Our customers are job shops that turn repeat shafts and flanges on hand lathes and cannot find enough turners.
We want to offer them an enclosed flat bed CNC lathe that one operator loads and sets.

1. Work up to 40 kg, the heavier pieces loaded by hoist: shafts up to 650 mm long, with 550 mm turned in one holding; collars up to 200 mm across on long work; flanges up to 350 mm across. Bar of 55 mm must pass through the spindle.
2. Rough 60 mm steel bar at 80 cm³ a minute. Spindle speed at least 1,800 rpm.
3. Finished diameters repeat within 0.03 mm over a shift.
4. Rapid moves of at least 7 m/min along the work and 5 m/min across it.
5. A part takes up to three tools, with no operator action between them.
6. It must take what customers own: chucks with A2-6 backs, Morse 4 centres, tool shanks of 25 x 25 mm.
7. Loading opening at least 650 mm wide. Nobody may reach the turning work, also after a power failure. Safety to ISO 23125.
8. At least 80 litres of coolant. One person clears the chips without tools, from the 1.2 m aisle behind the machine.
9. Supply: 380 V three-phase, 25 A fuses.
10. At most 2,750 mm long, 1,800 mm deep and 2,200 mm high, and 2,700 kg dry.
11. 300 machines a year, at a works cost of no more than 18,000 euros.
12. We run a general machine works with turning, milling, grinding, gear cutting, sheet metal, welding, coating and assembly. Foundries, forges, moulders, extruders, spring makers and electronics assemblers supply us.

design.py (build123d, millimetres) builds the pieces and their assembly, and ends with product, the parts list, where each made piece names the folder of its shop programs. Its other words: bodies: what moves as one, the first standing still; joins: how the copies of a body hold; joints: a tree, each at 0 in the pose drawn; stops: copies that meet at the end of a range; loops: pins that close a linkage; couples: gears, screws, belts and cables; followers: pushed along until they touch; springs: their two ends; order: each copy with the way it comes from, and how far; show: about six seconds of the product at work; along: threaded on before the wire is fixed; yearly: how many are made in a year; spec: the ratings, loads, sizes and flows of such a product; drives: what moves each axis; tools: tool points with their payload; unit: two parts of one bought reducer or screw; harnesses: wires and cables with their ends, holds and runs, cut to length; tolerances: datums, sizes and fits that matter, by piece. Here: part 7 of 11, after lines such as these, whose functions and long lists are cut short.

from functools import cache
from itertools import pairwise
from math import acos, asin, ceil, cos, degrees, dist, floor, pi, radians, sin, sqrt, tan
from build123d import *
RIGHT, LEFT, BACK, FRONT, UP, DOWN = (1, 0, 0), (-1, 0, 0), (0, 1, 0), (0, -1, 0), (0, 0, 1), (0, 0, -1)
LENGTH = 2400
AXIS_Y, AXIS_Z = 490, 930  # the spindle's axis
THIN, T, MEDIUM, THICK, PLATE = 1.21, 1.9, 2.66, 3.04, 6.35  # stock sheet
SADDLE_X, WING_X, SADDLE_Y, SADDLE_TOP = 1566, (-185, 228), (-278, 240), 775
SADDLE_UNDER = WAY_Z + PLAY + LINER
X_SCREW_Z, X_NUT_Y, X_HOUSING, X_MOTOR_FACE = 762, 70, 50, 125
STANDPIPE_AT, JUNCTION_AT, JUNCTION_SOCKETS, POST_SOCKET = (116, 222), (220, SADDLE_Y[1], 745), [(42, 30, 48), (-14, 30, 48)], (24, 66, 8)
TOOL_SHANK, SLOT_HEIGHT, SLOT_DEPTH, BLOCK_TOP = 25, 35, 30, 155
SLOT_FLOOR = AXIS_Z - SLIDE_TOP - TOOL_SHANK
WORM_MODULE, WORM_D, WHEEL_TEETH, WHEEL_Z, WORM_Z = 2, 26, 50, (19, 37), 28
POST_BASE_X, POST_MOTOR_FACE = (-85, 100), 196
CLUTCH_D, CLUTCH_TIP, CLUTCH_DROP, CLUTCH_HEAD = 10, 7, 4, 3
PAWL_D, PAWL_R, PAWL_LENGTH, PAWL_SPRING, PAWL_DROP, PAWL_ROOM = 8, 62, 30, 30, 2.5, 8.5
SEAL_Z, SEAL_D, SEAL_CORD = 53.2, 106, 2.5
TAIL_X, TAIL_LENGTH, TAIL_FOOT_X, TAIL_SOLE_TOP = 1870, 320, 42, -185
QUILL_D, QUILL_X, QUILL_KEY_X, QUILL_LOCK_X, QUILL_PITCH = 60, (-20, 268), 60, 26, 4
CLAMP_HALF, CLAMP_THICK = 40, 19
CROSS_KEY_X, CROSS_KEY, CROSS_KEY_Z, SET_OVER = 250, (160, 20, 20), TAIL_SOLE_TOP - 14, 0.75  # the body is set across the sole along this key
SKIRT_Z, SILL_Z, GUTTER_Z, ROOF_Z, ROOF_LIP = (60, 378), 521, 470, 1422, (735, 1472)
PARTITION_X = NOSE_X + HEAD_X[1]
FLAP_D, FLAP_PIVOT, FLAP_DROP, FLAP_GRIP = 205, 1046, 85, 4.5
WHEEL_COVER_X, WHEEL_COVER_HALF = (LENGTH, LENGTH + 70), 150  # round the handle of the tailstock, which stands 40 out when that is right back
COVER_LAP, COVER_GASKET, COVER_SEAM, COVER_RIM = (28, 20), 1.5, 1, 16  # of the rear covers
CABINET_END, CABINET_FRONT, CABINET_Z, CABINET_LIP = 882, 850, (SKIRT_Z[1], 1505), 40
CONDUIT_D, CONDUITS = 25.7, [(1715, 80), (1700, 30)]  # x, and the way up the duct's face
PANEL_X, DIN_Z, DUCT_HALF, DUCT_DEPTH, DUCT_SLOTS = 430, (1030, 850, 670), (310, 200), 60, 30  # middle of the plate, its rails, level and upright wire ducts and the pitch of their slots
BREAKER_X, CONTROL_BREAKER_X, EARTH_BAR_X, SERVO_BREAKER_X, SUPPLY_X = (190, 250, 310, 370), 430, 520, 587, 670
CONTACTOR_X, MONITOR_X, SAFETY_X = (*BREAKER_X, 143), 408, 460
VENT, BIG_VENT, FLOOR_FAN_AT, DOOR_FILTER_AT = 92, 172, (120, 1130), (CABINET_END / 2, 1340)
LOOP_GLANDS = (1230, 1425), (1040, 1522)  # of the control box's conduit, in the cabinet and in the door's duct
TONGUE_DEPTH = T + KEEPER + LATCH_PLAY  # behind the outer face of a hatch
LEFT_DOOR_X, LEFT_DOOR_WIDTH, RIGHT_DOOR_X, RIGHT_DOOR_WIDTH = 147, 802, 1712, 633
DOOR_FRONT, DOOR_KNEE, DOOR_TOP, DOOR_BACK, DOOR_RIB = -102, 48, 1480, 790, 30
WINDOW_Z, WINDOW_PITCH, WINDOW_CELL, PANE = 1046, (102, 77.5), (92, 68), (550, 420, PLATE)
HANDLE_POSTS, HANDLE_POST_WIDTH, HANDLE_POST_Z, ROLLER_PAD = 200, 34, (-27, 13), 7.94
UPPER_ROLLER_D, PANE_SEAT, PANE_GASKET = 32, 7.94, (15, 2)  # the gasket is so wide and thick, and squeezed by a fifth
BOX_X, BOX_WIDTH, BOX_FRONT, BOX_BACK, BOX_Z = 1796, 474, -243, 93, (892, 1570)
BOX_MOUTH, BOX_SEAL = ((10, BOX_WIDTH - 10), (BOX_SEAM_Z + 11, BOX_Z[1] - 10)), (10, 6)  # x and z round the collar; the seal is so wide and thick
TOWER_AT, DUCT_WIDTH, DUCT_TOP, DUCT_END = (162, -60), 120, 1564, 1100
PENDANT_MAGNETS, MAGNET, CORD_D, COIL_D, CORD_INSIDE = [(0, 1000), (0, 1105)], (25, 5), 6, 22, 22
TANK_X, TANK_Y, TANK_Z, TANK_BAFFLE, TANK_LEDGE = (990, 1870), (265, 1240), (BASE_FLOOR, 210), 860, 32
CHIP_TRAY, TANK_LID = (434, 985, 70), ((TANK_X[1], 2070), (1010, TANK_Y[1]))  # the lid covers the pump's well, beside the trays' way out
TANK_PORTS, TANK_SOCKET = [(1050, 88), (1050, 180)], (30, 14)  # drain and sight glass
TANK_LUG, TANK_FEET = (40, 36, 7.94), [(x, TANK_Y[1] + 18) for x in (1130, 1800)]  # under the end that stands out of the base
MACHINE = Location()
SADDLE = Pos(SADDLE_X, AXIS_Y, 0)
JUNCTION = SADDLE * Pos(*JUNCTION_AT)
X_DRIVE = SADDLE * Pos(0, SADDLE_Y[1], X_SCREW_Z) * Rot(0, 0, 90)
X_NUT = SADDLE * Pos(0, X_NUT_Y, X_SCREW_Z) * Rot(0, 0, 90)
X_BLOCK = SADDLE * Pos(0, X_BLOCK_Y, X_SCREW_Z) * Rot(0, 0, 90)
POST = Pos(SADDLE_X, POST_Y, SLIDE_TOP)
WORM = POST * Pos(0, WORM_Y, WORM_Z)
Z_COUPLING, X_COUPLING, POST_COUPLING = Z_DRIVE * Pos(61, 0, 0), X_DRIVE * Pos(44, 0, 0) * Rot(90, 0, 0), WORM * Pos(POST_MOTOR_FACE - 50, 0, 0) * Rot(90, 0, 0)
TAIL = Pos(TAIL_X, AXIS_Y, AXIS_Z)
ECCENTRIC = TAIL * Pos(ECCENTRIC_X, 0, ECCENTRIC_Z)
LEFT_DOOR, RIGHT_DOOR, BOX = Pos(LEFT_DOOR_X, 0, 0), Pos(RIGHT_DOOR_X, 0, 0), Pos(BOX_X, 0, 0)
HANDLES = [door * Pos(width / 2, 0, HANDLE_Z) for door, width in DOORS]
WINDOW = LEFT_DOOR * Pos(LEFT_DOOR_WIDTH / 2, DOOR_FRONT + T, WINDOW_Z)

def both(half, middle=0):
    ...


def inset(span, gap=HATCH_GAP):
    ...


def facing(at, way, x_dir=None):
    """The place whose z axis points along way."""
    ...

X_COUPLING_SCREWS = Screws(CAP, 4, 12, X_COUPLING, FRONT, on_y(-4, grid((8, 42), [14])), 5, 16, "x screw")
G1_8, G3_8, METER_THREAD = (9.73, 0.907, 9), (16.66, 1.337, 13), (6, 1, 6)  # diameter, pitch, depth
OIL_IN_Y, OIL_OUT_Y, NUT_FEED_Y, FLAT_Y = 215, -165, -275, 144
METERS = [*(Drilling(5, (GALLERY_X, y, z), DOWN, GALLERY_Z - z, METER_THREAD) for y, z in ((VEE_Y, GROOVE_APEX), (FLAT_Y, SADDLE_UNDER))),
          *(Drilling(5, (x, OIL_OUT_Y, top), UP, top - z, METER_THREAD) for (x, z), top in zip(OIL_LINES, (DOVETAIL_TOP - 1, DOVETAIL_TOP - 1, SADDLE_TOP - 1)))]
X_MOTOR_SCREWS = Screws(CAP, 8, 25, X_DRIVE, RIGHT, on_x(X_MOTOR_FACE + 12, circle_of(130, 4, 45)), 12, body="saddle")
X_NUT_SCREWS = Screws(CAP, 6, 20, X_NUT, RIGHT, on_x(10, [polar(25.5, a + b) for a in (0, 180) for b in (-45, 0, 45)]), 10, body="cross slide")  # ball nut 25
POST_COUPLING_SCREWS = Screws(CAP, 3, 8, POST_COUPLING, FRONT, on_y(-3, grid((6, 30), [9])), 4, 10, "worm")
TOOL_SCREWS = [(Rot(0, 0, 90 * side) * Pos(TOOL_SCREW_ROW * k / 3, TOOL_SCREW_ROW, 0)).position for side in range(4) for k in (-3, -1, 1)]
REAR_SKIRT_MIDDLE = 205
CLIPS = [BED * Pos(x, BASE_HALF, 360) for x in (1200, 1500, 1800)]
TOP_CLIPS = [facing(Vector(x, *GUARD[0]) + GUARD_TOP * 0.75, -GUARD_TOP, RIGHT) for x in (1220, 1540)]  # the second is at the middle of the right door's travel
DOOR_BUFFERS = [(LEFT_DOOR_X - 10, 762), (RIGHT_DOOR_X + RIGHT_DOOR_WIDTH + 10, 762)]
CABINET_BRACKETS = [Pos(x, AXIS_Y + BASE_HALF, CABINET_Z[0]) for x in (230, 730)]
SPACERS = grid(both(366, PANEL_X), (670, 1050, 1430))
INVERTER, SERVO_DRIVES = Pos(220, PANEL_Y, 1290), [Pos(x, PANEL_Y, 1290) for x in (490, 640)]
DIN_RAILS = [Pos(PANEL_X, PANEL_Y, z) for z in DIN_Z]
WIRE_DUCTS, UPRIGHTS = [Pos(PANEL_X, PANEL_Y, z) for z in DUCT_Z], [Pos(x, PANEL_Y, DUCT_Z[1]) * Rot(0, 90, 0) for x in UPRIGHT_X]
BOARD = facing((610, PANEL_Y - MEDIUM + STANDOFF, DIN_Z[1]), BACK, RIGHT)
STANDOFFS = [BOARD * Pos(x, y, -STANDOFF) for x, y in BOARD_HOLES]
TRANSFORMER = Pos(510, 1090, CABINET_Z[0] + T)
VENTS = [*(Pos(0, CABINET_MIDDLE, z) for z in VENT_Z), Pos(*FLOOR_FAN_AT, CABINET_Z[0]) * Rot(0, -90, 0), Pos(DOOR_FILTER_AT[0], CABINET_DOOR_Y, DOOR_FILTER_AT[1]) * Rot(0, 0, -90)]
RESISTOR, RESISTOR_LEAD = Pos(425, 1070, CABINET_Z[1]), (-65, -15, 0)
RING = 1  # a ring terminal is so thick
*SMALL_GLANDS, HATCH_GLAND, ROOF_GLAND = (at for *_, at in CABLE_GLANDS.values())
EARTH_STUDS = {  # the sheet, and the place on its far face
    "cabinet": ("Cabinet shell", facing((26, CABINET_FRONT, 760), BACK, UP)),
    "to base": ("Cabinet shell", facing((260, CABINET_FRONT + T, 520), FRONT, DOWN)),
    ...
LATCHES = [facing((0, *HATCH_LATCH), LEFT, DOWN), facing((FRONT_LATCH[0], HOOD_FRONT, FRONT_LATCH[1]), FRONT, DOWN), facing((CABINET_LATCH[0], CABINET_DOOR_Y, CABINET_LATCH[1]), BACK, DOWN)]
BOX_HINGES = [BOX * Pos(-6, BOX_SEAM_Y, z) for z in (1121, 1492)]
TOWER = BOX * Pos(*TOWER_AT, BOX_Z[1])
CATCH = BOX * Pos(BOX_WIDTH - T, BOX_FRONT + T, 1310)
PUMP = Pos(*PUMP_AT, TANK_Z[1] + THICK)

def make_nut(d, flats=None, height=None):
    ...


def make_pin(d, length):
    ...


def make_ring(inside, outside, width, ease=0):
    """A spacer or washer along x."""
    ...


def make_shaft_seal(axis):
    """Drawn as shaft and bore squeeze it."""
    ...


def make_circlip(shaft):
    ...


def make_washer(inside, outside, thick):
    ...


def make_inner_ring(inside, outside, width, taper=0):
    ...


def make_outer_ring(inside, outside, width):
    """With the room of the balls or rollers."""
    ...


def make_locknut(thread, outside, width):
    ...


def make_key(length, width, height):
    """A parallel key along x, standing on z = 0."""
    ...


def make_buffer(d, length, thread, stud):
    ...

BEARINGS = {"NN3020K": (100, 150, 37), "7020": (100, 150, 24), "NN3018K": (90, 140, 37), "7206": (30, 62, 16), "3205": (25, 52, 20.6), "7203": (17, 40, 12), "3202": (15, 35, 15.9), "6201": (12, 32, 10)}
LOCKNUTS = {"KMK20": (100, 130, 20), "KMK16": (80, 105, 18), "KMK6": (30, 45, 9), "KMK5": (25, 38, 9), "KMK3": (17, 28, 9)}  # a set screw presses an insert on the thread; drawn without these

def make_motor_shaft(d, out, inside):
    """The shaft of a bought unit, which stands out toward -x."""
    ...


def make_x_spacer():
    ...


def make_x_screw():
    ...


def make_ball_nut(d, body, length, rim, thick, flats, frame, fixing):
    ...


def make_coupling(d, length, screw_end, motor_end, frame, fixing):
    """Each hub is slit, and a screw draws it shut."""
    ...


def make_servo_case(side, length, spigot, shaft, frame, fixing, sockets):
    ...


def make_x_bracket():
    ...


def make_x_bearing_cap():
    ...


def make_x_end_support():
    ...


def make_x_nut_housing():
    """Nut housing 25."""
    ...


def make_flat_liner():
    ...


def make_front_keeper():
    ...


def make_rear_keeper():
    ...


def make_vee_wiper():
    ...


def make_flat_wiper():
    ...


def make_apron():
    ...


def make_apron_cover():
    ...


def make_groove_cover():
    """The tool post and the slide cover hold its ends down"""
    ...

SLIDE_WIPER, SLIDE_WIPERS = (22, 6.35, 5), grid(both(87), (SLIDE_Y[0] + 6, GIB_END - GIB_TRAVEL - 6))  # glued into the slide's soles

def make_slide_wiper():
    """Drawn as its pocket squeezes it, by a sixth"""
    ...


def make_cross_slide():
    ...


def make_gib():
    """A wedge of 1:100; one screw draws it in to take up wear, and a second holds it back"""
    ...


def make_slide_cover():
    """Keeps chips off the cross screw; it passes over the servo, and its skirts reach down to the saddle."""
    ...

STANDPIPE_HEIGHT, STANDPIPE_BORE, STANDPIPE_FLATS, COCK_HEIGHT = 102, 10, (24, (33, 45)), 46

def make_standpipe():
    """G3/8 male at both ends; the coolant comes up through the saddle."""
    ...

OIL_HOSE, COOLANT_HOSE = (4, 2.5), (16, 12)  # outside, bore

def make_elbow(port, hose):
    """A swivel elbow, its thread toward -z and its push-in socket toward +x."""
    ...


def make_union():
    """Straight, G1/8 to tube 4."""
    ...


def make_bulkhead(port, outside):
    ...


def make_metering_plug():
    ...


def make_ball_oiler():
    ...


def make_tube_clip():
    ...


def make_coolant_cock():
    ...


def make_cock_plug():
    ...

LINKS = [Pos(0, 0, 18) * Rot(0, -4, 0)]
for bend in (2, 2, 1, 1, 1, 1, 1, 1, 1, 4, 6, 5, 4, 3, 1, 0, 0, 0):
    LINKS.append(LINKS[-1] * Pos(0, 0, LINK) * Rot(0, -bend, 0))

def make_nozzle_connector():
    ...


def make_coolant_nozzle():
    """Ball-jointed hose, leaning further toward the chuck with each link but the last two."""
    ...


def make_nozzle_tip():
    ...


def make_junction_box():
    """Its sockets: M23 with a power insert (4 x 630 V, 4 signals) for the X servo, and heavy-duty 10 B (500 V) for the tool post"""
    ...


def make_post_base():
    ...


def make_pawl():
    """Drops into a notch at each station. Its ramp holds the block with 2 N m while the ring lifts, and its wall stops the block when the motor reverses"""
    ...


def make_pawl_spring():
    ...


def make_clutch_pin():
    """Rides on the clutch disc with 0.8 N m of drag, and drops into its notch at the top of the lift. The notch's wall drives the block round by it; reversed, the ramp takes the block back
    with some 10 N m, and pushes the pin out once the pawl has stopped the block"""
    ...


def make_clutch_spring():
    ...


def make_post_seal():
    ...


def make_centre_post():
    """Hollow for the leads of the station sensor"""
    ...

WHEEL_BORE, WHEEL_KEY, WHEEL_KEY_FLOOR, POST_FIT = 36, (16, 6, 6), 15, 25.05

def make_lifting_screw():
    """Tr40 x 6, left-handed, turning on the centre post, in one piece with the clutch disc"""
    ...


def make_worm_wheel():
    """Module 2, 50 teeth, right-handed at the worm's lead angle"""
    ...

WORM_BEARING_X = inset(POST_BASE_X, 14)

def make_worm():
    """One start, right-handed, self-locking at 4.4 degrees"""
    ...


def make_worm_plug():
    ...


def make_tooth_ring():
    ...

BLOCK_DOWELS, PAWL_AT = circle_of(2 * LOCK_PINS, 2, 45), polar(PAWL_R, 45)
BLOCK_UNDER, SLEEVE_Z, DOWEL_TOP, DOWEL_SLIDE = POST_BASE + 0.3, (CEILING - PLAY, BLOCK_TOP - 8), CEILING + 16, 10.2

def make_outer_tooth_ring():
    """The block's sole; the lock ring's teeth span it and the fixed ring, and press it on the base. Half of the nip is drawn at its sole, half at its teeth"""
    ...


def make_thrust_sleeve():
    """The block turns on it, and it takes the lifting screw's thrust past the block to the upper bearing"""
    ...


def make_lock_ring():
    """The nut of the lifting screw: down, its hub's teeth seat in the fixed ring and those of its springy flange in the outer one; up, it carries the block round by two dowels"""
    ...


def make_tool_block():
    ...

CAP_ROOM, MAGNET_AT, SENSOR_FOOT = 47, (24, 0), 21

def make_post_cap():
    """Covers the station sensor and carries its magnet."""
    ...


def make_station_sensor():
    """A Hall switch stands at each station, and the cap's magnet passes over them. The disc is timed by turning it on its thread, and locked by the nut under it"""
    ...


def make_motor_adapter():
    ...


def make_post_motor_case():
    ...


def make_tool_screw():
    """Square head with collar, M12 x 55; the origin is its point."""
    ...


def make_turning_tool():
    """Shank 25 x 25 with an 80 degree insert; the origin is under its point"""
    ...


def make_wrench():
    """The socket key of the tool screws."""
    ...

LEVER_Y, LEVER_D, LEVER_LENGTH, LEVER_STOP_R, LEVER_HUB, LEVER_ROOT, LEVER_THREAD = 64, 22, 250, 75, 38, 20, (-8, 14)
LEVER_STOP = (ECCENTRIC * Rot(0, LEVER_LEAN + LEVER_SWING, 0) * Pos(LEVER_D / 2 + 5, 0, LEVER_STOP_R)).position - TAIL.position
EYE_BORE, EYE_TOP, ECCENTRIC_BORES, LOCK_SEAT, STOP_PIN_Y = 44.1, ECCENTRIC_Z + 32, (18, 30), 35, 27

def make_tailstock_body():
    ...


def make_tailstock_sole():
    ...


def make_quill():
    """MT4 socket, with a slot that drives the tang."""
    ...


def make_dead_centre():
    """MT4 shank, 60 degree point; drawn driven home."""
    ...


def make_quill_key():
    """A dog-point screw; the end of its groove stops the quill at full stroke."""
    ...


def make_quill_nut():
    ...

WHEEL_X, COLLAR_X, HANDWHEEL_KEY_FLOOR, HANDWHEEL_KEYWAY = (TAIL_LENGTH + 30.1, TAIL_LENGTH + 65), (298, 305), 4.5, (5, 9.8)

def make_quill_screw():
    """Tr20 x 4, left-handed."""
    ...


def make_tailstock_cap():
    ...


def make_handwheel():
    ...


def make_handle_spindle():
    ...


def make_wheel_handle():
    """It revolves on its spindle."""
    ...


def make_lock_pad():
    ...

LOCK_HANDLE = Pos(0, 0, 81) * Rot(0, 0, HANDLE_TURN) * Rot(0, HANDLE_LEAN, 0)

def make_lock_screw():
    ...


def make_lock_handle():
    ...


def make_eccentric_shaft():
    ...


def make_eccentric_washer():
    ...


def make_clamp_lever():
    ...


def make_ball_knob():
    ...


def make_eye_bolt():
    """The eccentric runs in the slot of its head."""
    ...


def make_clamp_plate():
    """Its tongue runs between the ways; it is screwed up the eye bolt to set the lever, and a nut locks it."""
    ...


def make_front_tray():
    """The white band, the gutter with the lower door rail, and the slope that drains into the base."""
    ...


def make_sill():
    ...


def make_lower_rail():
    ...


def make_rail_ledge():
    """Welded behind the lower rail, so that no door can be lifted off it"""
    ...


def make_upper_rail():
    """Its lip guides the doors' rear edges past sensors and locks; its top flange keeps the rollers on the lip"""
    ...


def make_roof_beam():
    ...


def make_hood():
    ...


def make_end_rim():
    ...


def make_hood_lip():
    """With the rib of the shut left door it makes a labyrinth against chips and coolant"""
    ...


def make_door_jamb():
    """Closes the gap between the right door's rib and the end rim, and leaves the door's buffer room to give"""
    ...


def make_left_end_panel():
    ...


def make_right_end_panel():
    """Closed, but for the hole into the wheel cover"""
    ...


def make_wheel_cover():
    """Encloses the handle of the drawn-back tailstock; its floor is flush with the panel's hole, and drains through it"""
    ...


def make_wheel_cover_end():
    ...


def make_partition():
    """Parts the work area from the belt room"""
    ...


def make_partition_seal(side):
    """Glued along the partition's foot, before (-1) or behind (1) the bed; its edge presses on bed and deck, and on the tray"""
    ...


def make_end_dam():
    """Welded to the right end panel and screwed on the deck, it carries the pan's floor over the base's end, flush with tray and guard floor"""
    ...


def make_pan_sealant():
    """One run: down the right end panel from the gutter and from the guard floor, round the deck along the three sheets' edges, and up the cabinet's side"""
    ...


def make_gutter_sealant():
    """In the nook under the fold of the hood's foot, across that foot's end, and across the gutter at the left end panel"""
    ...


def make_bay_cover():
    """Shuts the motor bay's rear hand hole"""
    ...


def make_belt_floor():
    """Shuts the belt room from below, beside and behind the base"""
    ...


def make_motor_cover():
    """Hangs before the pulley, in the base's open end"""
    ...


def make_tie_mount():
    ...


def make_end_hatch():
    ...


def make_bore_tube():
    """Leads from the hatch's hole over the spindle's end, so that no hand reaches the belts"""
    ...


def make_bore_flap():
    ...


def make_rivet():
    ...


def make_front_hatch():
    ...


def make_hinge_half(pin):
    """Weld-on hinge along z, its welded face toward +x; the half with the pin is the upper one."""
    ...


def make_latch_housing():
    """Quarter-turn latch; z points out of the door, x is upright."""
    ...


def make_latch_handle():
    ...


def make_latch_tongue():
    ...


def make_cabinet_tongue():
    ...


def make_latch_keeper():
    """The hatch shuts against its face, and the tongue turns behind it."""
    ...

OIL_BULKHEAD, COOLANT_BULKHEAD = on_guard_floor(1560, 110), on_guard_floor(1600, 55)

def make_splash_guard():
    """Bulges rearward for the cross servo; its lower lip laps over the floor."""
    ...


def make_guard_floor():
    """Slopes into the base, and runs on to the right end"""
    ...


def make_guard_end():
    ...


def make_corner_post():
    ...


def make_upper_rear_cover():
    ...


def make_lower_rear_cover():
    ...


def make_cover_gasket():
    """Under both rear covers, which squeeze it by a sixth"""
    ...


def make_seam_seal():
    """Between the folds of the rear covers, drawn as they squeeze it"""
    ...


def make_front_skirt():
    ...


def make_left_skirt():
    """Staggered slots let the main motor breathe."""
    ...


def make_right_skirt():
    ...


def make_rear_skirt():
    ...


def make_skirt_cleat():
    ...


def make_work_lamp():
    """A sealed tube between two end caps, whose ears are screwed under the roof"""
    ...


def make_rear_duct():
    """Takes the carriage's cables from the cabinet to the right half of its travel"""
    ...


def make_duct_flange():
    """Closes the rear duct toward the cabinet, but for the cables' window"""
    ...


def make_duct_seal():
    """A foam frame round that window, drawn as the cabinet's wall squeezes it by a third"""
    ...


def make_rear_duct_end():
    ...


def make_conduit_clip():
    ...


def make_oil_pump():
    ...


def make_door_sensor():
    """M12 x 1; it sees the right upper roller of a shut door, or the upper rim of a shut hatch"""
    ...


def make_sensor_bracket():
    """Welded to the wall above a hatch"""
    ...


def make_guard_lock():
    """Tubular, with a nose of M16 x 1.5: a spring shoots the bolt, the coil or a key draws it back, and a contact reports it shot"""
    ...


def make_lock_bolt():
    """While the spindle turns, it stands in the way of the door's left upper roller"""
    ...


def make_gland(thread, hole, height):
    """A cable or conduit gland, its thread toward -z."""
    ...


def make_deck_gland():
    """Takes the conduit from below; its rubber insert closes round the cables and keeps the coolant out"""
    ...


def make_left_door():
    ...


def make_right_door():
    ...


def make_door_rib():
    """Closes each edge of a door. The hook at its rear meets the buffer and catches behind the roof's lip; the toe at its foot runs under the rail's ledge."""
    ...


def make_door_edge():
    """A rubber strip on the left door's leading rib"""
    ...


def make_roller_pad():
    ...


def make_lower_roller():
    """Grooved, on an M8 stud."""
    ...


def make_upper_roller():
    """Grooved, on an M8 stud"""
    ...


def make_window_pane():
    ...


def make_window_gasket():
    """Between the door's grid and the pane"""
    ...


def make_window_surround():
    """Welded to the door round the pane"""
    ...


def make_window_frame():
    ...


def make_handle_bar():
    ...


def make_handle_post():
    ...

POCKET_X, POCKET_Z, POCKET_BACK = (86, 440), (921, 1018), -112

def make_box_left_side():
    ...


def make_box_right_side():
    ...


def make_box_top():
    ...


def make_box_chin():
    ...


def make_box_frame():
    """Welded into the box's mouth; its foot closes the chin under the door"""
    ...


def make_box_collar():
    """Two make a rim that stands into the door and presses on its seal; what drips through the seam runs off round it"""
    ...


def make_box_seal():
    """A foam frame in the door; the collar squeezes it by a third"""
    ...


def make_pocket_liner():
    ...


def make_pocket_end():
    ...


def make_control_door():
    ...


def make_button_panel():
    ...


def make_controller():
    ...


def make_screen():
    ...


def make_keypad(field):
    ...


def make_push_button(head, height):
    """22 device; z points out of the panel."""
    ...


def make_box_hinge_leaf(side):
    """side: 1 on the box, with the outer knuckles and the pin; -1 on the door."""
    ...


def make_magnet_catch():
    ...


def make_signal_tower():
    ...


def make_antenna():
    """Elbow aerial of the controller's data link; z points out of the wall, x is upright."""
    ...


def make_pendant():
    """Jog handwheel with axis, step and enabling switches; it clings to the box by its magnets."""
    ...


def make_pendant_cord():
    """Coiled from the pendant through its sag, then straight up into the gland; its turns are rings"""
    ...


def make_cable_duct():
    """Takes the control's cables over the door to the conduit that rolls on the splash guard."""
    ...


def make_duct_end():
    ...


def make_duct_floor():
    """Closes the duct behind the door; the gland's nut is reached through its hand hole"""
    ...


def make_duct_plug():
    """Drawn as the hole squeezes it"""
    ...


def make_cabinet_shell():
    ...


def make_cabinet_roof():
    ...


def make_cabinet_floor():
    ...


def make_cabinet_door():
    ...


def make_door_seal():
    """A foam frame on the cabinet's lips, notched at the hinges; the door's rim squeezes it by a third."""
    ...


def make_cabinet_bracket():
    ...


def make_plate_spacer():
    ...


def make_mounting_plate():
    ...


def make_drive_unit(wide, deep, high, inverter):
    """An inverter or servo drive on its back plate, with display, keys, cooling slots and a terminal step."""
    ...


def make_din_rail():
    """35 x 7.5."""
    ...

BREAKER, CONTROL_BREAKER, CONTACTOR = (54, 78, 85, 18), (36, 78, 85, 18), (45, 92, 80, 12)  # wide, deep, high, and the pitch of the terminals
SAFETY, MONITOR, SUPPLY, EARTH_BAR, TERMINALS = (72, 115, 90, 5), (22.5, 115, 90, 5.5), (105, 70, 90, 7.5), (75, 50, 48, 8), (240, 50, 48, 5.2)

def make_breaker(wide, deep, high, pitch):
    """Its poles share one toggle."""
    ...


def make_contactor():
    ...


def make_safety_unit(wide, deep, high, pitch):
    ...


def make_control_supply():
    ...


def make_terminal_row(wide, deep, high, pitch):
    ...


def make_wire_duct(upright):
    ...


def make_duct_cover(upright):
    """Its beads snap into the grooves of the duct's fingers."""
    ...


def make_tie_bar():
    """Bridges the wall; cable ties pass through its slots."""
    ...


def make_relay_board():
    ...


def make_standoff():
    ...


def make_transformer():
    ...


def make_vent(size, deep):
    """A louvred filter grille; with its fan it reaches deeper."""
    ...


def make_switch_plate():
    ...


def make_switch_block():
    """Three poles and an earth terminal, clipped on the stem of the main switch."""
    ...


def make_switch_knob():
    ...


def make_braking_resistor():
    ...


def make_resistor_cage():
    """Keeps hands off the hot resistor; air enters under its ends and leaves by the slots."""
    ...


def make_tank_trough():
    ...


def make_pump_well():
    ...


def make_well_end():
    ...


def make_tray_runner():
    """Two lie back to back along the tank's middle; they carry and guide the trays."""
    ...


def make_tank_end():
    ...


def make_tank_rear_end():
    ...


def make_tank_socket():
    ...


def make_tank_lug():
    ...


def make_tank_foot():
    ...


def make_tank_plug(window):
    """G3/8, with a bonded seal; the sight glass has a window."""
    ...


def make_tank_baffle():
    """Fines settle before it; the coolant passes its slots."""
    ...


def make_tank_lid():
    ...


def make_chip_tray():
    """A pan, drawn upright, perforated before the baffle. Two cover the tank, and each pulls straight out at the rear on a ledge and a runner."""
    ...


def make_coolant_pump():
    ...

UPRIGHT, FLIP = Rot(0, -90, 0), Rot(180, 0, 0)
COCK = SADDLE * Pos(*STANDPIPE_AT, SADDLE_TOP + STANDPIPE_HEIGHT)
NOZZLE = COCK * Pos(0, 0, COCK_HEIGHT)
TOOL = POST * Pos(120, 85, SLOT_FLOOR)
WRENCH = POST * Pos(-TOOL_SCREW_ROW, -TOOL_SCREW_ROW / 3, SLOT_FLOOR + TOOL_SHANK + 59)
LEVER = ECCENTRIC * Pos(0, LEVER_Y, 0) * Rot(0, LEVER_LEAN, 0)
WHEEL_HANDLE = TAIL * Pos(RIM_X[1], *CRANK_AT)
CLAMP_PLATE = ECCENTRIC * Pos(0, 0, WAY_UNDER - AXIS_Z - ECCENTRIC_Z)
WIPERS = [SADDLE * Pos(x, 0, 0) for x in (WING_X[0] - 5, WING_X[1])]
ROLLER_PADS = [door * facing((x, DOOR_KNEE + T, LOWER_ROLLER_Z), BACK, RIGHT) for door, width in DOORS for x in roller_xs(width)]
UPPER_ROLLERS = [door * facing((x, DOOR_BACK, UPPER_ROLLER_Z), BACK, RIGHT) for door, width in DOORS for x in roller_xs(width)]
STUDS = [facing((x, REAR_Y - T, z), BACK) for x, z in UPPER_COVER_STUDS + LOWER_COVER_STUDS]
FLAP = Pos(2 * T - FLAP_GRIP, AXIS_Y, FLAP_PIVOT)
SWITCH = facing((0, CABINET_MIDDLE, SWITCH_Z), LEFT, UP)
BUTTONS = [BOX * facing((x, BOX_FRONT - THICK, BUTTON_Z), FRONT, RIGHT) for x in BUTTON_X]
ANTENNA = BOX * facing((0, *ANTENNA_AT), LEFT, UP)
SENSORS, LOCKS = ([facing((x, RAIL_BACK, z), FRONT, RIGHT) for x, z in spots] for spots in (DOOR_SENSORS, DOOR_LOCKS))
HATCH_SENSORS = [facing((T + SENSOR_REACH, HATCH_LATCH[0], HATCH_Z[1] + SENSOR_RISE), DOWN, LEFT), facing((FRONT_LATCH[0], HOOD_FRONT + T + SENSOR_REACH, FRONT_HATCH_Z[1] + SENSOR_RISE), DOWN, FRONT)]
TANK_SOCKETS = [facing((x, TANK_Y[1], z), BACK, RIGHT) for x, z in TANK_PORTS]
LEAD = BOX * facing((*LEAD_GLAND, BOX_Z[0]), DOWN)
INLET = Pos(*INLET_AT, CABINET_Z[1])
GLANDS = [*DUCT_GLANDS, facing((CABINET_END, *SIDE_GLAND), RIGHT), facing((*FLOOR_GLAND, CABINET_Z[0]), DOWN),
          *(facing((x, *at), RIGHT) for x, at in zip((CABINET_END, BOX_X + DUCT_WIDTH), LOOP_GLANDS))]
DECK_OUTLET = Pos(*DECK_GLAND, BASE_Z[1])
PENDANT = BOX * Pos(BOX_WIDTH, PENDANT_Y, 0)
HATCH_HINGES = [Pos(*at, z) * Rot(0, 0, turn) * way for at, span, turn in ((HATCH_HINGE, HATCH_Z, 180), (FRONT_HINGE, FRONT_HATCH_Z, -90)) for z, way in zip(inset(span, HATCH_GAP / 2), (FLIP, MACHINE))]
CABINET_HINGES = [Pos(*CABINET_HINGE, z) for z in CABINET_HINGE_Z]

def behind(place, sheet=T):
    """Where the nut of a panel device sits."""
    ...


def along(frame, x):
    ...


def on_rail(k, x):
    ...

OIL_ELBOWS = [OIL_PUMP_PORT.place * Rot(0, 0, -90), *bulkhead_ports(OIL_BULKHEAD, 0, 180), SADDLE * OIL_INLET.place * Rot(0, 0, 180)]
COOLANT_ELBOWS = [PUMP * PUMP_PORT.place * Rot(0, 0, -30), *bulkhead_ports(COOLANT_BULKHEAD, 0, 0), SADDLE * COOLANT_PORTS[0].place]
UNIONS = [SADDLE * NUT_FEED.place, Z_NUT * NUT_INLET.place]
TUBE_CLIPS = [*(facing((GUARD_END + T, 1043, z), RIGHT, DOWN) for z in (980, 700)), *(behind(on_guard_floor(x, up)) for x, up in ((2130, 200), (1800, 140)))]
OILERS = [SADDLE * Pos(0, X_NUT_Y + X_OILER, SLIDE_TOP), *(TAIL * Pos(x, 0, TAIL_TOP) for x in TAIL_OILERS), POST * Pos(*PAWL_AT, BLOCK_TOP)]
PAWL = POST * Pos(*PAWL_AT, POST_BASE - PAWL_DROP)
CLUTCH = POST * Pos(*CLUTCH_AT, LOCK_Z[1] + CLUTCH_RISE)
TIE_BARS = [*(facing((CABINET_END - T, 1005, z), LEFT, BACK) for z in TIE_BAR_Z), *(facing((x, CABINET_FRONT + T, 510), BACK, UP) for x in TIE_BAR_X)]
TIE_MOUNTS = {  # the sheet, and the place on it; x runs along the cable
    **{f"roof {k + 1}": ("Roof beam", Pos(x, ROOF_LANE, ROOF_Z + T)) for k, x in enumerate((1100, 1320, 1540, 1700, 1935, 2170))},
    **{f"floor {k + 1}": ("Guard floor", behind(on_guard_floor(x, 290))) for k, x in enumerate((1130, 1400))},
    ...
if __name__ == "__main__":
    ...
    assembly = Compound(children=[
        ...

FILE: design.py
        SADDLE * Pos(0, FLAT_Y, SADDLE_UNDER) * make_flat_liner(),  # Flat liner-1
        SADDLE * make_front_keeper(),  # Front keeper-1
        SADDLE * make_rear_keeper(),  # Rear keeper-1
        *[at * make_vee_wiper() for at in WIPERS],  # Vee wiper
        *[at * make_flat_wiper() for at in WIPERS],  # Flat wiper
        SADDLE * make_apron(),  # Apron-1
        SADDLE * make_apron_cover(),  # Apron cover-1
        X_DRIVE * make_x_bracket(),  # X bracket-1
        X_DRIVE * make_x_bearing_cap(),  # X bearing cap-1
        along(X_DRIVE, -8) * make_shaft_seal("X"),  # X shaft seal-1
        X_BLOCK * make_x_end_support(),  # X end support-1
        X_DRIVE * make_x_screw(),  # X screw-1
        X_NUT * make_ball_nut(25, 40, 41, 62, 10, 48, X_NUT, X_NUT_SCREWS),  # X nut-1
        X_NUT * make_x_nut_housing(),  # X nut housing-1
        *[along(X_DRIVE, x) * make_inner_ring(*BEARINGS["7203"]) for x in (3, 15)],  # 7203 inner ring
        *[along(X_DRIVE, x) * make_outer_ring(*BEARINGS["7203"]) for x in (3, 15)],  # 7203 outer ring
        along(X_BLOCK, -19.9) * make_inner_ring(*BEARINGS["3202"]),  # 3202 inner ring-1
        along(X_BLOCK, -19.9) * make_outer_ring(*BEARINGS["3202"]),  # 3202 outer ring-1
        along(X_BLOCK, -19.9) * make_circlip(15),  # Circlip 15-1
        along(X_DRIVE, 27) * make_x_spacer(),  # X spacer-1
        along(X_DRIVE, 35) * make_locknut(*LOCKNUTS["KMK3"]),  # Locknut KMK3-1
        X_COUPLING * make_coupling(40, 50, 14, 19, X_COUPLING, X_COUPLING_SCREWS),  # X coupling-1
        along(X_DRIVE, X_MOTOR_FACE) * make_servo_case(110, 215, 95, 19, along(X_DRIVE, X_MOTOR_FACE), X_MOTOR_SCREWS, DOWN),  # X servo case-1
        along(X_DRIVE, X_MOTOR_FACE) * make_motor_shaft(19, 55, 119.9),  # X servo shaft-1
        SADDLE * make_cross_slide(),  # Cross slide-1
        SADDLE * make_gib(),  # Gib-1
        *[SADDLE * Pos(x, y, SADDLE_TOP + SLIDE_WIPER[2]) * FLIP * make_slide_wiper() for x, y in SLIDE_WIPERS],  # Slide wiper
        SADDLE * make_groove_cover(),  # Groove cover-1
        SADDLE * make_slide_cover(),  # Slide cover-1
        SADDLE * Pos(*STANDPIPE_AT, SADDLE_TOP) * make_standpipe(),  # Standpipe-1
        COCK * make_coolant_cock(),  # Coolant cock-1
        COCK * Pos(0, 0, COCK_HEIGHT / 2) * make_cock_plug(),  # Cock plug-1
        NOZZLE * make_nozzle_connector(),  # Nozzle connector-1
        NOZZLE * make_coolant_nozzle(),  # Coolant nozzle-1
        NOZZLE * LINKS[-1] * make_nozzle_tip(),  # Nozzle tip-1
        JUNCTION * make_junction_box(),  # Junction box-1
        *[SADDLE * meter.place * make_metering_plug() for meter in METERS],  # Metering plug
        UNIONS[0] * make_union(),  # Metering unit-1
        UNIONS[1] * make_union(),  # Oil union-1
        *[at * make_elbow(G1_8, OIL_HOSE) for at in OIL_ELBOWS],  # Oil elbow
        *[at * make_elbow(G3_8, COOLANT_HOSE) for at in COOLANT_ELBOWS],  # Coolant elbow
        OIL_BULKHEAD * make_bulkhead(G1_8, 16),  # Oil bulkhead-1
        COOLANT_BULKHEAD * make_bulkhead(G3_8, 22),  # Coolant bulkhead-1
        *[at * make_tube_clip() for at in TUBE_CLIPS],  # Tube clip
        *[at * make_ball_oiler() for at in OILERS],  # Ball oiler
        POST * make_post_base(),  # Post base-1
        POST * make_centre_post(),  # Centre post-1
        *[POST * Pos(0, 0, z) * UPRIGHT * make_ring(25, 42, 11) for z in (8, BLOCK_TOP - 8)],  # Thrust bearing 51105
        POST * make_lifting_screw(),  # Lifting screw-1
        POST * Pos(WHEEL_KEY_FLOOR, 0, WORM_Z) * Rot(0, 90, 0) * make_key(*WHEEL_KEY),  # Wheel key-1
        POST * make_worm_wheel(),  # Worm wheel-1
        WORM * make_worm(),  # Worm-1
        *[along(WORM, x) * make_inner_ring(*BEARINGS["6201"]) for x in WORM_BEARING_X],  # 6201 inner ring
        *[along(WORM, x) * make_outer_ring(*BEARINGS["6201"]) for x in WORM_BEARING_X],  # 6201 outer ring
        along(WORM, POST_BASE_X[0]) * make_worm_plug(),  # Worm plug-1
        WORM * make_motor_adapter(),  # Motor adapter-1
        POST_COUPLING * make_coupling(25, 36, 12, 12, POST_COUPLING, POST_COUPLING_SCREWS),  # Post coupling-1
        along(WORM, POST_MOTOR_FACE) * make_post_motor_case(),  # Post motor case-1
        along(WORM, POST_MOTOR_FACE) * make_motor_shaft(12, 30, 99.9),  # Post motor shaft-1
        POST * make_tooth_ring(),  # Tooth ring-1
        POST * make_outer_tooth_ring(),  # Outer tooth ring-1
        POST * make_lock_ring(),  # Lock ring-1
        POST * Pos(0, 0, SLEEVE_Z[0]) * UPRIGHT * make_thrust_sleeve(),  # Thrust sleeve-1
        POST * make_tool_block(),  # Tool block-1
        POST * Pos(0, 0, SEAL_Z) * make_post_seal(),  # Post seal-1
        PAWL * make_pawl(),  # Pawl-1
        PAWL * Pos(0, 0, PAWL_LENGTH) * make_pawl_spring(),  # Pawl spring-1
        CLUTCH * make_clutch_pin(),  # Clutch pin-1
        CLUTCH * Pos(0, 0, CLUTCH_HEAD) * make_clutch_spring(),  # Clutch spring-1
        *[POST * Pos(x, y, DOWEL_TOP) * FLIP * make_pin(10, 40) for x, y in BLOCK_DOWELS],  # Dowel 10x40
        POST * Pos(0, 0, BLOCK_TOP + 3) * UPRIGHT * make_locknut(*LOCKNUTS["KMK5"]),  # Locknut KMK5-1
        POST * Pos(0, 0, BLOCK_TOP) * make_station_sensor(),  # Station sensor-1
        POST * Pos(0, 0, BLOCK_TOP) * make_post_cap(),  # Post cap-1
        POST * Pos(*MAGNET_AT, BLOCK_TOP + CAP_ROOM) * make_pin(6, 3),  # Station magnet-1
        *[POST * Pos(p.X, p.Y, SLOT_FLOOR + TOOL_SHANK) * make_tool_screw() for p in TOOL_SCREWS],  # Tool screw
        TOOL * make_turning_tool(),  # Turning tool-1
        WRENCH * make_wrench(),  # Wrench-1
        TAIL * make_tailstock_body(),  # Tailstock body-1
        TAIL * make_tailstock_sole(),  # Tailstock sole-1

        TAIL * Pos(CROSS_KEY_X, 0, CROSS_KEY_Z) * Rot(0, 0, 90) * make_key(*CROSS_KEY),  # Cross key-1
        TAIL * make_quill(),  # Quill-1
        along(TAIL, QUILL_X[0]) * make_dead_centre(),  # Dead centre-1
        along(TAIL, QUILL_KEY_X) * make_quill_key(),  # Quill key-1
        TAIL * make_quill_nut(),  # Quill nut-1
        TAIL * make_quill_screw(),  # Quill screw-1
        along(TAIL, TAIL_LENGTH - 15) * make_ring(17, 30, 9),  # Thrust bearing 51103-1
        TAIL * make_tailstock_cap(),  # Tailstock cap-1
        TAIL * Pos(sum(WHEEL_X) / 2, 0, HANDWHEEL_KEY_FLOOR) * make_key(25, 5, 5),  # Handwheel key-1
        TAIL * make_handwheel(),  # Handwheel-1
        TAIL * facing((WHEEL_X[1], 0, 0), RIGHT) * make_washer(13, 24, 2.5),  # Washer M12-1
        TAIL * facing((WHEEL_X[1] + 2.5, 0, 0), RIGHT) * make_nut(12),  # Nut M12-1
        WHEEL_HANDLE * make_handle_spindle(),  # Handle spindle-1
        WHEEL_HANDLE * make_wheel_handle(),  # Wheel handle-1
        along(TAIL, QUILL_LOCK_X) * make_lock_pad(),  # Lock pad-1
        along(TAIL, QUILL_LOCK_X) * make_lock_screw(),  # Lock screw-1
        along(TAIL, QUILL_LOCK_X) * LOCK_HANDLE * Pos(0, 0, -2) * make_lock_handle(),  # Lock handle-1
        ECCENTRIC * make_eccentric_shaft(),  # Eccentric shaft-1
        ECCENTRIC * Pos(0, -46.2, 0) * Rot(0, 0, 90) * make_eccentric_washer(),  # Eccentric washer-1
        LEVER * make_clamp_lever(),  # Clamp lever-1
        LEVER * Pos(0, 0, LEVER_LENGTH) * make_ball_knob(),  # Ball knob-1
        TAIL * facing((LEVER_STOP.X, STOP_PIN_Y, LEVER_STOP.Z), BACK) * make_pin(10, 40),  # Dowel 10x40-3
        ECCENTRIC * make_eye_bolt(),  # Eye bolt-1
        CLAMP_PLATE * make_clamp_plate(),  # Clamp plate-1
        behind(CLAMP_PLATE, CLAMP_THICK) * make_nut(16),  # Nut M16-1
        MACHINE * make_partition(),  # Partition-1
        along(MACHINE, PARTITION_X + T) * make_partition_seal(-1),  # Front partition seal-1
        along(MACHINE, PARTITION_X + T) * make_partition_seal(1),  # Rear partition seal-1
        MACHINE * make_end_dam(),  # End dam-1
        MACHINE * make_pan_sealant(),  # Pan sealant-1
        MACHINE * make_gutter_sealant(),  # Gutter sealant-1
        MACHINE * make_bay_cover(),  # Bay cover-1
        MACHINE * make_belt_floor(),  # Belt floor-1
        MACHINE * make_motor_cover(),  # Motor cover-1
        *[at * make_tie_mount() for _, at in TIE_MOUNTS.values()],  # Tie mount
        MACHINE * make_front_tray(),  # Front tray-1
        MACHINE * make_sill(),  # Sill-1
        MACHINE * make_lower_rail(),  # Lower rail-1
        MACHINE * make_rail_ledge(),  # Rail ledge-1
        MACHINE * make_roof_beam(),  # Roof beam-1
        MACHINE * make_upper_rail(),  # Upper rail-1
        MACHINE * make_hood(),  # Hood-1
        MACHINE * make_left_end_panel(),  # Left end panel-1
        MACHINE * make_right_end_panel(),  # Right end panel-1
        MACHINE * make_wheel_cover(),  # Wheel cover-1
        *[Pos(0, y, 0) * make_wheel_cover_end() for y in (AXIS_Y - WHEEL_COVER_HALF - T, AXIS_Y + WHEEL_COVER_HALF)],  # Wheel cover end
        MACHINE * make_end_rim(),  # End rim-1
        MACHINE * make_hood_lip(),  # Hood lip-1
        MACHINE * make_door_jamb(),  # Door jamb-1
        MACHINE * make_end_hatch(),  # End hatch-1
        Pos(0, AXIS_Y, AXIS_Z) * make_bore_tube(),  # Bore tube-1
        FLAP * make_bore_flap(),  # Bore flap-1
        FLAP * facing((-T, 0, 0), LEFT) * make_rivet(),  # Flap rivet-1
        facing((0, AXIS_Y, FLAP_PIVOT), LEFT) * make_washer(6.4, 12, 0.5),  # Wave washer-1
        MACHINE * make_front_hatch(),  # Front hatch-1
        *[at * make_hinge_half(True) for at in HATCH_HINGES + [c * Rot(0, 0, -90) * FLIP for c in CABINET_HINGES]],  # Hinge pin half
        *[at * make_hinge_half(False) for at in HATCH_HINGES + [c * Rot(0, 0, 180) * FLIP for c in CABINET_HINGES]],  # Hinge socket half
        *[at * make_latch_housing() for at in LATCHES],  # Latch housing
        *[at * make_latch_handle() for at in LATCHES],  # Latch handle
        *[at * Pos(0, 0, -TONGUE_DEPTH) * make_latch_tongue() for at in LATCHES[:2]],  # Latch tongue
        LATCHES[2] * Pos(0, 0, -TONGUE_DEPTH) * make_cabinet_tongue(),  # Cabinet tongue-1
        *[at * make_latch_keeper() for at in LATCHES[:2]],  # Latch keeper
        *[at * make_nut(22, 27, 5) for at in [*map(behind, LATCHES), behind(SWITCH), *(behind(b, THICK) for b in BUTTONS), behind(COOLANT_BULKHEAD)]],  # Panel nut M22
        MACHINE * make_splash_guard(),  # Splash guard-1
        MACHINE * make_guard_floor(),  # Guard floor-1
        MACHINE * make_guard_end(),  # Guard end-1
        MACHINE * make_corner_post(),  # Corner post-1
        MACHINE * make_upper_rear_cover(),  # Upper rear cover-1
        MACHINE * make_lower_rear_cover(),  # Lower rear cover-1
        MACHINE * make_cover_gasket(),  # Cover gasket-1
        MACHINE * make_seam_seal(),  # Seam seal-1
        *[at * make_pin(5, 12) for at in STUDS],  # Cover stud
        *[at * make_pin(5, 12) for _, at in EARTH_STUDS.values()],  # Earth stud
        *[at * make_nut(5) for at in [*(at * Pos(0, 0, 2 * T + COVER_GASKET) for at in STUDS), *(at * Pos(0, 0, T + RING) for _, at in EARTH_STUDS.values())]],  # Nut M5
        MACHINE * make_rear_duct(),  # Rear duct-1
        MACHINE * make_rear_duct_end(),  # Rear duct end-1
        MACHINE * make_duct_flange(),  # Duct flange-1
        MACHINE * make_duct_seal(),  # Duct seal-1
        *[at * make_conduit_clip() for at in CLIPS + TOP_CLIPS],  # Conduit clip
        *[at * make_gland(32, CONDUIT_D, 25) for at in GLANDS],  # Conduit gland
        *[behind(at) * make_nut(32, 40, 5) for at in GLANDS],  # Panel nut M32
        DECK_OUTLET * make_deck_gland(),  # Deck gland-1
        MACHINE * make_front_skirt(),  # Front skirt-1
        MACHINE * make_left_skirt(),  # Left skirt-1
        MACHINE * make_right_skirt(),  # Right skirt-1
        *[at * make_rear_skirt() for at in (MACHINE, Pos(LENGTH, 0, 2 * REAR_SKIRT_MIDDLE) * Rot(0, 180, 0))],  # Rear skirt
        *[Pos(x, 0, 0) * make_skirt_cleat() for x in (T, LENGTH - T - THICK)],  # Skirt cleat
        MACHINE * make_work_lamp(),  # Work lamp-1
        MACHINE * make_oil_pump(),  # Oil pump-1
        *[Pos(x, y, ROOF_Z + T) * make_buffer(20, 30, 6, 12) for x, y in DOOR_BUFFERS],  # Door buffer
        *[behind(Pos(x, y, ROOF_Z)) * make_nut(6) for x, y in DOOR_BUFFERS],  # Nut M6
        *[at * make_door_sensor() for at in SENSORS + HATCH_SENSORS],  # Door sensor
        *[at * make_sensor_bracket() for at in HATCH_SENSORS],  # Sensor bracket
        *[at * make_guard_lock() for at in LOCKS],  # Guard lock
        *[at * make_lock_bolt() for at in LOCKS],  # Lock bolt
        *[at * make_nut(12, 17, 4) for at in [*(s * Pos(0, 0, MEDIUM) for s in SENSORS + HATCH_SENSORS), behind(ANTENNA)]],  # Panel nut M12
        LEFT_DOOR * make_left_door(),  # Left door-1
        RIGHT_DOOR * make_right_door(),  # Right door-1
        *[along(LEFT_DOOR, x) * make_door_rib() for x in (0, LEFT_DOOR_WIDTH - MEDIUM)],  # Dark door rib
        along(LEFT_DOOR, LEFT_DOOR_WIDTH) * make_door_edge(),  # Door edge-1
        *[along(RIGHT_DOOR, x) * make_door_rib() for x in (0, RIGHT_DOOR_WIDTH - MEDIUM)],  # White door rib
        *[at * make_roller_pad() for at in ROLLER_PADS],  # Roller pad
        *[at * Pos(0, 0, ROLLER_PAD) * make_lower_roller() for at in ROLLER_PADS],  # Lower roller
        *[at * make_upper_roller() for at in UPPER_ROLLERS],  # Upper roller
        *[behind(at) * make_nut(8) for at in UPPER_ROLLERS],  # Nut M8
        WINDOW * make_window_gasket(),  # Window gasket-1
        WINDOW * Pos(0, PANE_SEAT - PANE[2], 0) * make_window_pane(),  # Window pane-1
        WINDOW * Pos(0, PANE_SEAT, 0) * make_window_frame(),  # Window frame-1
        WINDOW * make_window_surround(),  # Window surround-1
        *[at * make_handle_bar() for at in HANDLES],  # Handle bar
        *[along(at, x) * make_handle_post() for at in HANDLES for x in both(HANDLE_POSTS)],  # Handle post
        BOX * make_box_left_side(),  # Box left side-1
        BOX * make_box_right_side(),  # Box right side-1
        BOX * make_box_top(),  # Box top-1
        BOX * make_box_chin(),  # Box chin-1
        BOX * make_pocket_liner(),  # Pocket liner-1
        *[BOX * Pos(0, 0, z) * make_pocket_end() for z in (POCKET_Z[0] - 1 - T, POCKET_Z[1] + 1)],  # Pocket end
        BOX * make_cable_duct(),  # Cable duct-1
        BOX * make_duct_end(),  # Duct end-1
        BOX * make_control_door(),  # Control door-1
        *[at * make_box_hinge_leaf(1) for at in BOX_HINGES],  # Box hinge fixed leaf
        *[at * make_box_hinge_leaf(-1) for at in BOX_HINGES],  # Box hinge door leaf
        CATCH * make_magnet_catch(),  # Magnet catch-1
        BOX * make_box_frame(),  # Box frame-1
        *[BOX * Pos(BOX_WIDTH / 2, 0, sum(BOX_MOUTH[1]) / 2) * Rot(0, turn, 0) * make_box_collar() for turn in (0, 180)],  # Box collar
        BOX * make_box_seal(),  # Box seal-1
        BOX * make_duct_floor(),  # Duct floor-1
        BOX * Pos(DUCT_WIDTH / 2, LOOP_GLANDS[1][0], DOOR_TOP) * make_duct_plug(),  # Duct plug-1
        BOX * make_controller(),  # Controller-1
        BOX * make_screen(),  # Screen-1
        BOX * make_keypad(0),  # Program keypad-1
        BOX * make_keypad(1),  # Machine keypad-1
        BOX * make_button_panel(),  # Button panel-1
        BUTTONS[0] * make_push_button(40, 26),  # Emergency stop-1
        *[at * make_push_button(25, 16) for at in BUTTONS[1:3]],  # Green button
        BUTTONS[3] * make_push_button(25, 16),  # Red button-1
        TOWER * make_signal_tower(),  # Signal tower-1
        ANTENNA * make_antenna(),  # Antenna-1
        PENDANT * make_pendant(),  # Pendant-1
        PENDANT * make_pendant_cord(),  # Pendant cord-1
        *[PENDANT * facing((0, y, z), RIGHT) * make_pin(*MAGNET) for y, z in PENDANT_MAGNETS],  # Pendant magnet
        LEAD * make_gland(16, CORD_D + 0.1, 16),  # Lead gland-1
        *[at * make_nut(16, 20, 4) for at in [*map(behind, (LEAD, OIL_BULKHEAD, *SMALL_GLANDS, HATCH_GLAND)), *(lock * Pos(0, 0, MEDIUM) for lock in LOCKS), POST * Pos(0, 0, BLOCK_TOP + SENSOR_FOOT) * FLIP]],  # Panel nut M16
        *[at * make_gland(16, 6.5, 16) for at in SMALL_GLANDS],  # Cable gland
        HATCH_GLAND * make_gland(16, 8.8, 16),  # Hatch gland-1
        ROOF_GLAND * make_gland(25, 12.5, 22),  # Roof gland-1
        behind(ROOF_GLAND) * make_nut(25, 30, 5),  # Panel nut M25-1
        MACHINE * make_cabinet_shell(),  # Cabinet shell-1
        MACHINE * make_cabinet_roof(),  # Cabinet roof-1
        MACHINE * make_cabinet_floor(),  # Cabinet floor-1
        MACHINE * make_cabinet_door(),  # Cabinet door-1
        MACHINE * make_door_seal(),  # Door seal-1
        *[at * make_cabinet_bracket() for at in CABINET_BRACKETS],  # Cabinet bracket
        *[Pos(x, CABINET_FRONT + T, z) * make_plate_spacer() for x, z in SPACERS],  # Plate spacer
        MACHINE * make_mounting_plate(),  # Mounting plate-1
        INVERTER * make_drive_unit(160, 185, 250, True),  # Inverter-1
        *[at * make_drive_unit(90, 180, 200, False) for at in SERVO_DRIVES],  # Servo drive
        *[at * make_din_rail() for at in DIN_RAILS],  # DIN rail
        *[at * make_wire_duct(False) for at in WIRE_DUCTS],  # Wire duct
        *[at * make_duct_cover(False) for at in WIRE_DUCTS],  # Wire duct cover
        *[at * make_wire_duct(True) for at in UPRIGHTS],  # Upright duct
        *[at * make_duct_cover(True) for at in UPRIGHTS],  # Upright duct cover
        *[at * make_tie_bar() for at in TIE_BARS],  # Tie bar
        on_rail(0, BREAKER_X[0]) * make_breaker(*BREAKER),  # Spindle breaker-1
        on_rail(0, BREAKER_X[1]) * make_breaker(*BREAKER),  # Transformer breaker-1
        *[on_rail(0, x) * make_breaker(*BREAKER) for x in BREAKER_X[2:]],  # Overload breaker
        on_rail(0, SERVO_BREAKER_X) * make_breaker(*BREAKER),  # Servo breaker-1
        on_rail(0, CONTROL_BREAKER_X) * make_breaker(*CONTROL_BREAKER),  # Control breaker-1
        on_rail(0, EARTH_BAR_X) * make_terminal_row(*EARTH_BAR),  # Earth bar-1
        on_rail(0, SUPPLY_X) * make_control_supply(),  # Control supply-1
        *[on_rail(1, x) * make_contactor() for x in CONTACTOR_X],  # Contactor
        on_rail(1, SAFETY_X) * make_safety_unit(*SAFETY),  # Safety relay-1
        on_rail(1, MONITOR_X) * make_safety_unit(*MONITOR),  # Standstill monitor-1
        *[on_rail(2, x) * make_terminal_row(*TERMINALS) for x in both(150, PANEL_X)],  # Terminal row
        *[at * make_standoff() for at in STANDOFFS],  # Standoff
        BOARD * make_relay_board(),  # Relay board-1
        TRANSFORMER * make_transformer(),  # Transformer-1
        VENTS[0] * make_vent(VENT, 45),  # Filter fan-1
        VENTS[1] * make_vent(VENT, 12),  # Outlet filter-1
        VENTS[2] * make_vent(BIG_VENT, 70),  # Floor fan-1
        VENTS[3] * make_vent(BIG_VENT, 12),  # Door filter-1
        SWITCH * make_switch_block(),  # Switch block-1
        SWITCH * make_switch_plate(),  # Main switch-1
        SWITCH * make_switch_knob(),  # Main switch knob-1
        RESISTOR * make_braking_resistor(),  # Braking resistor-1
        RESISTOR * make_resistor_cage(),  # Resistor cage-1
        INLET * make_gland(40, 14, 24),  # Supply gland-1
        behind(INLET) * make_nut(40, 48, 6),  # Panel nut M40-1
        MACHINE * make_tank_trough(),  # Tank trough-1
        Pos(0, TANK_Y[0], 0) * make_tank_end(),  # Tank end-1
        Pos(0, TANK_Y[1] - T, 0) * make_tank_rear_end(),  # Tank rear end-1
        *[at * make_tank_socket() for at in TANK_SOCKETS],  # Tank socket
        *[Pos(x, y, TANK_Z[0]) * make_tank_lug() for x, y in TANK_FEET],  # Tank lug
        *[Pos(x, y, 0) * make_tank_foot() for x, y in TANK_FEET],  # Tank foot
        *[Pos(x, y, TANK_Z[0] + TANK_LUG[2]) * make_nut(10) for x, y in TANK_FEET],  # Nut M10
        TANK_SOCKETS[0] * Pos(0, 0, TANK_SOCKET[1]) * make_tank_plug(False),  # Drain plug-1
        TANK_SOCKETS[1] * Pos(0, 0, TANK_SOCKET[1]) * make_tank_plug(True),  # Sight glass-1
        Pos(0, TANK_BAFFLE, 0) * make_tank_baffle(),  # Tank baffle-1
        MACHINE * make_tank_lid(),  # Tank lid-1
        *[Pos(x, TANK_Y[0] - 3 + CHIP_TRAY[1] / 2, TANK_Z[1]) * Rot(90, 0, 0) * make_chip_tray() for x in inset(TANK_X, CHIP_TRAY[0] / 2 + 1)],  # Chip tray
        *[Pos(sum(TANK_X) / 2, sum(TANK_Y) / 2, TANK_Z[1]) * Rot(0, 0, turn) * make_tray_runner() for turn in (180, 0)],  # Tray runner
        MACHINE * make_pump_well(),  # Pump well-1
        MACHINE * make_well_end(),  # Well end-1
        PUMP * make_coolant_pump(),  # Coolant pump-1
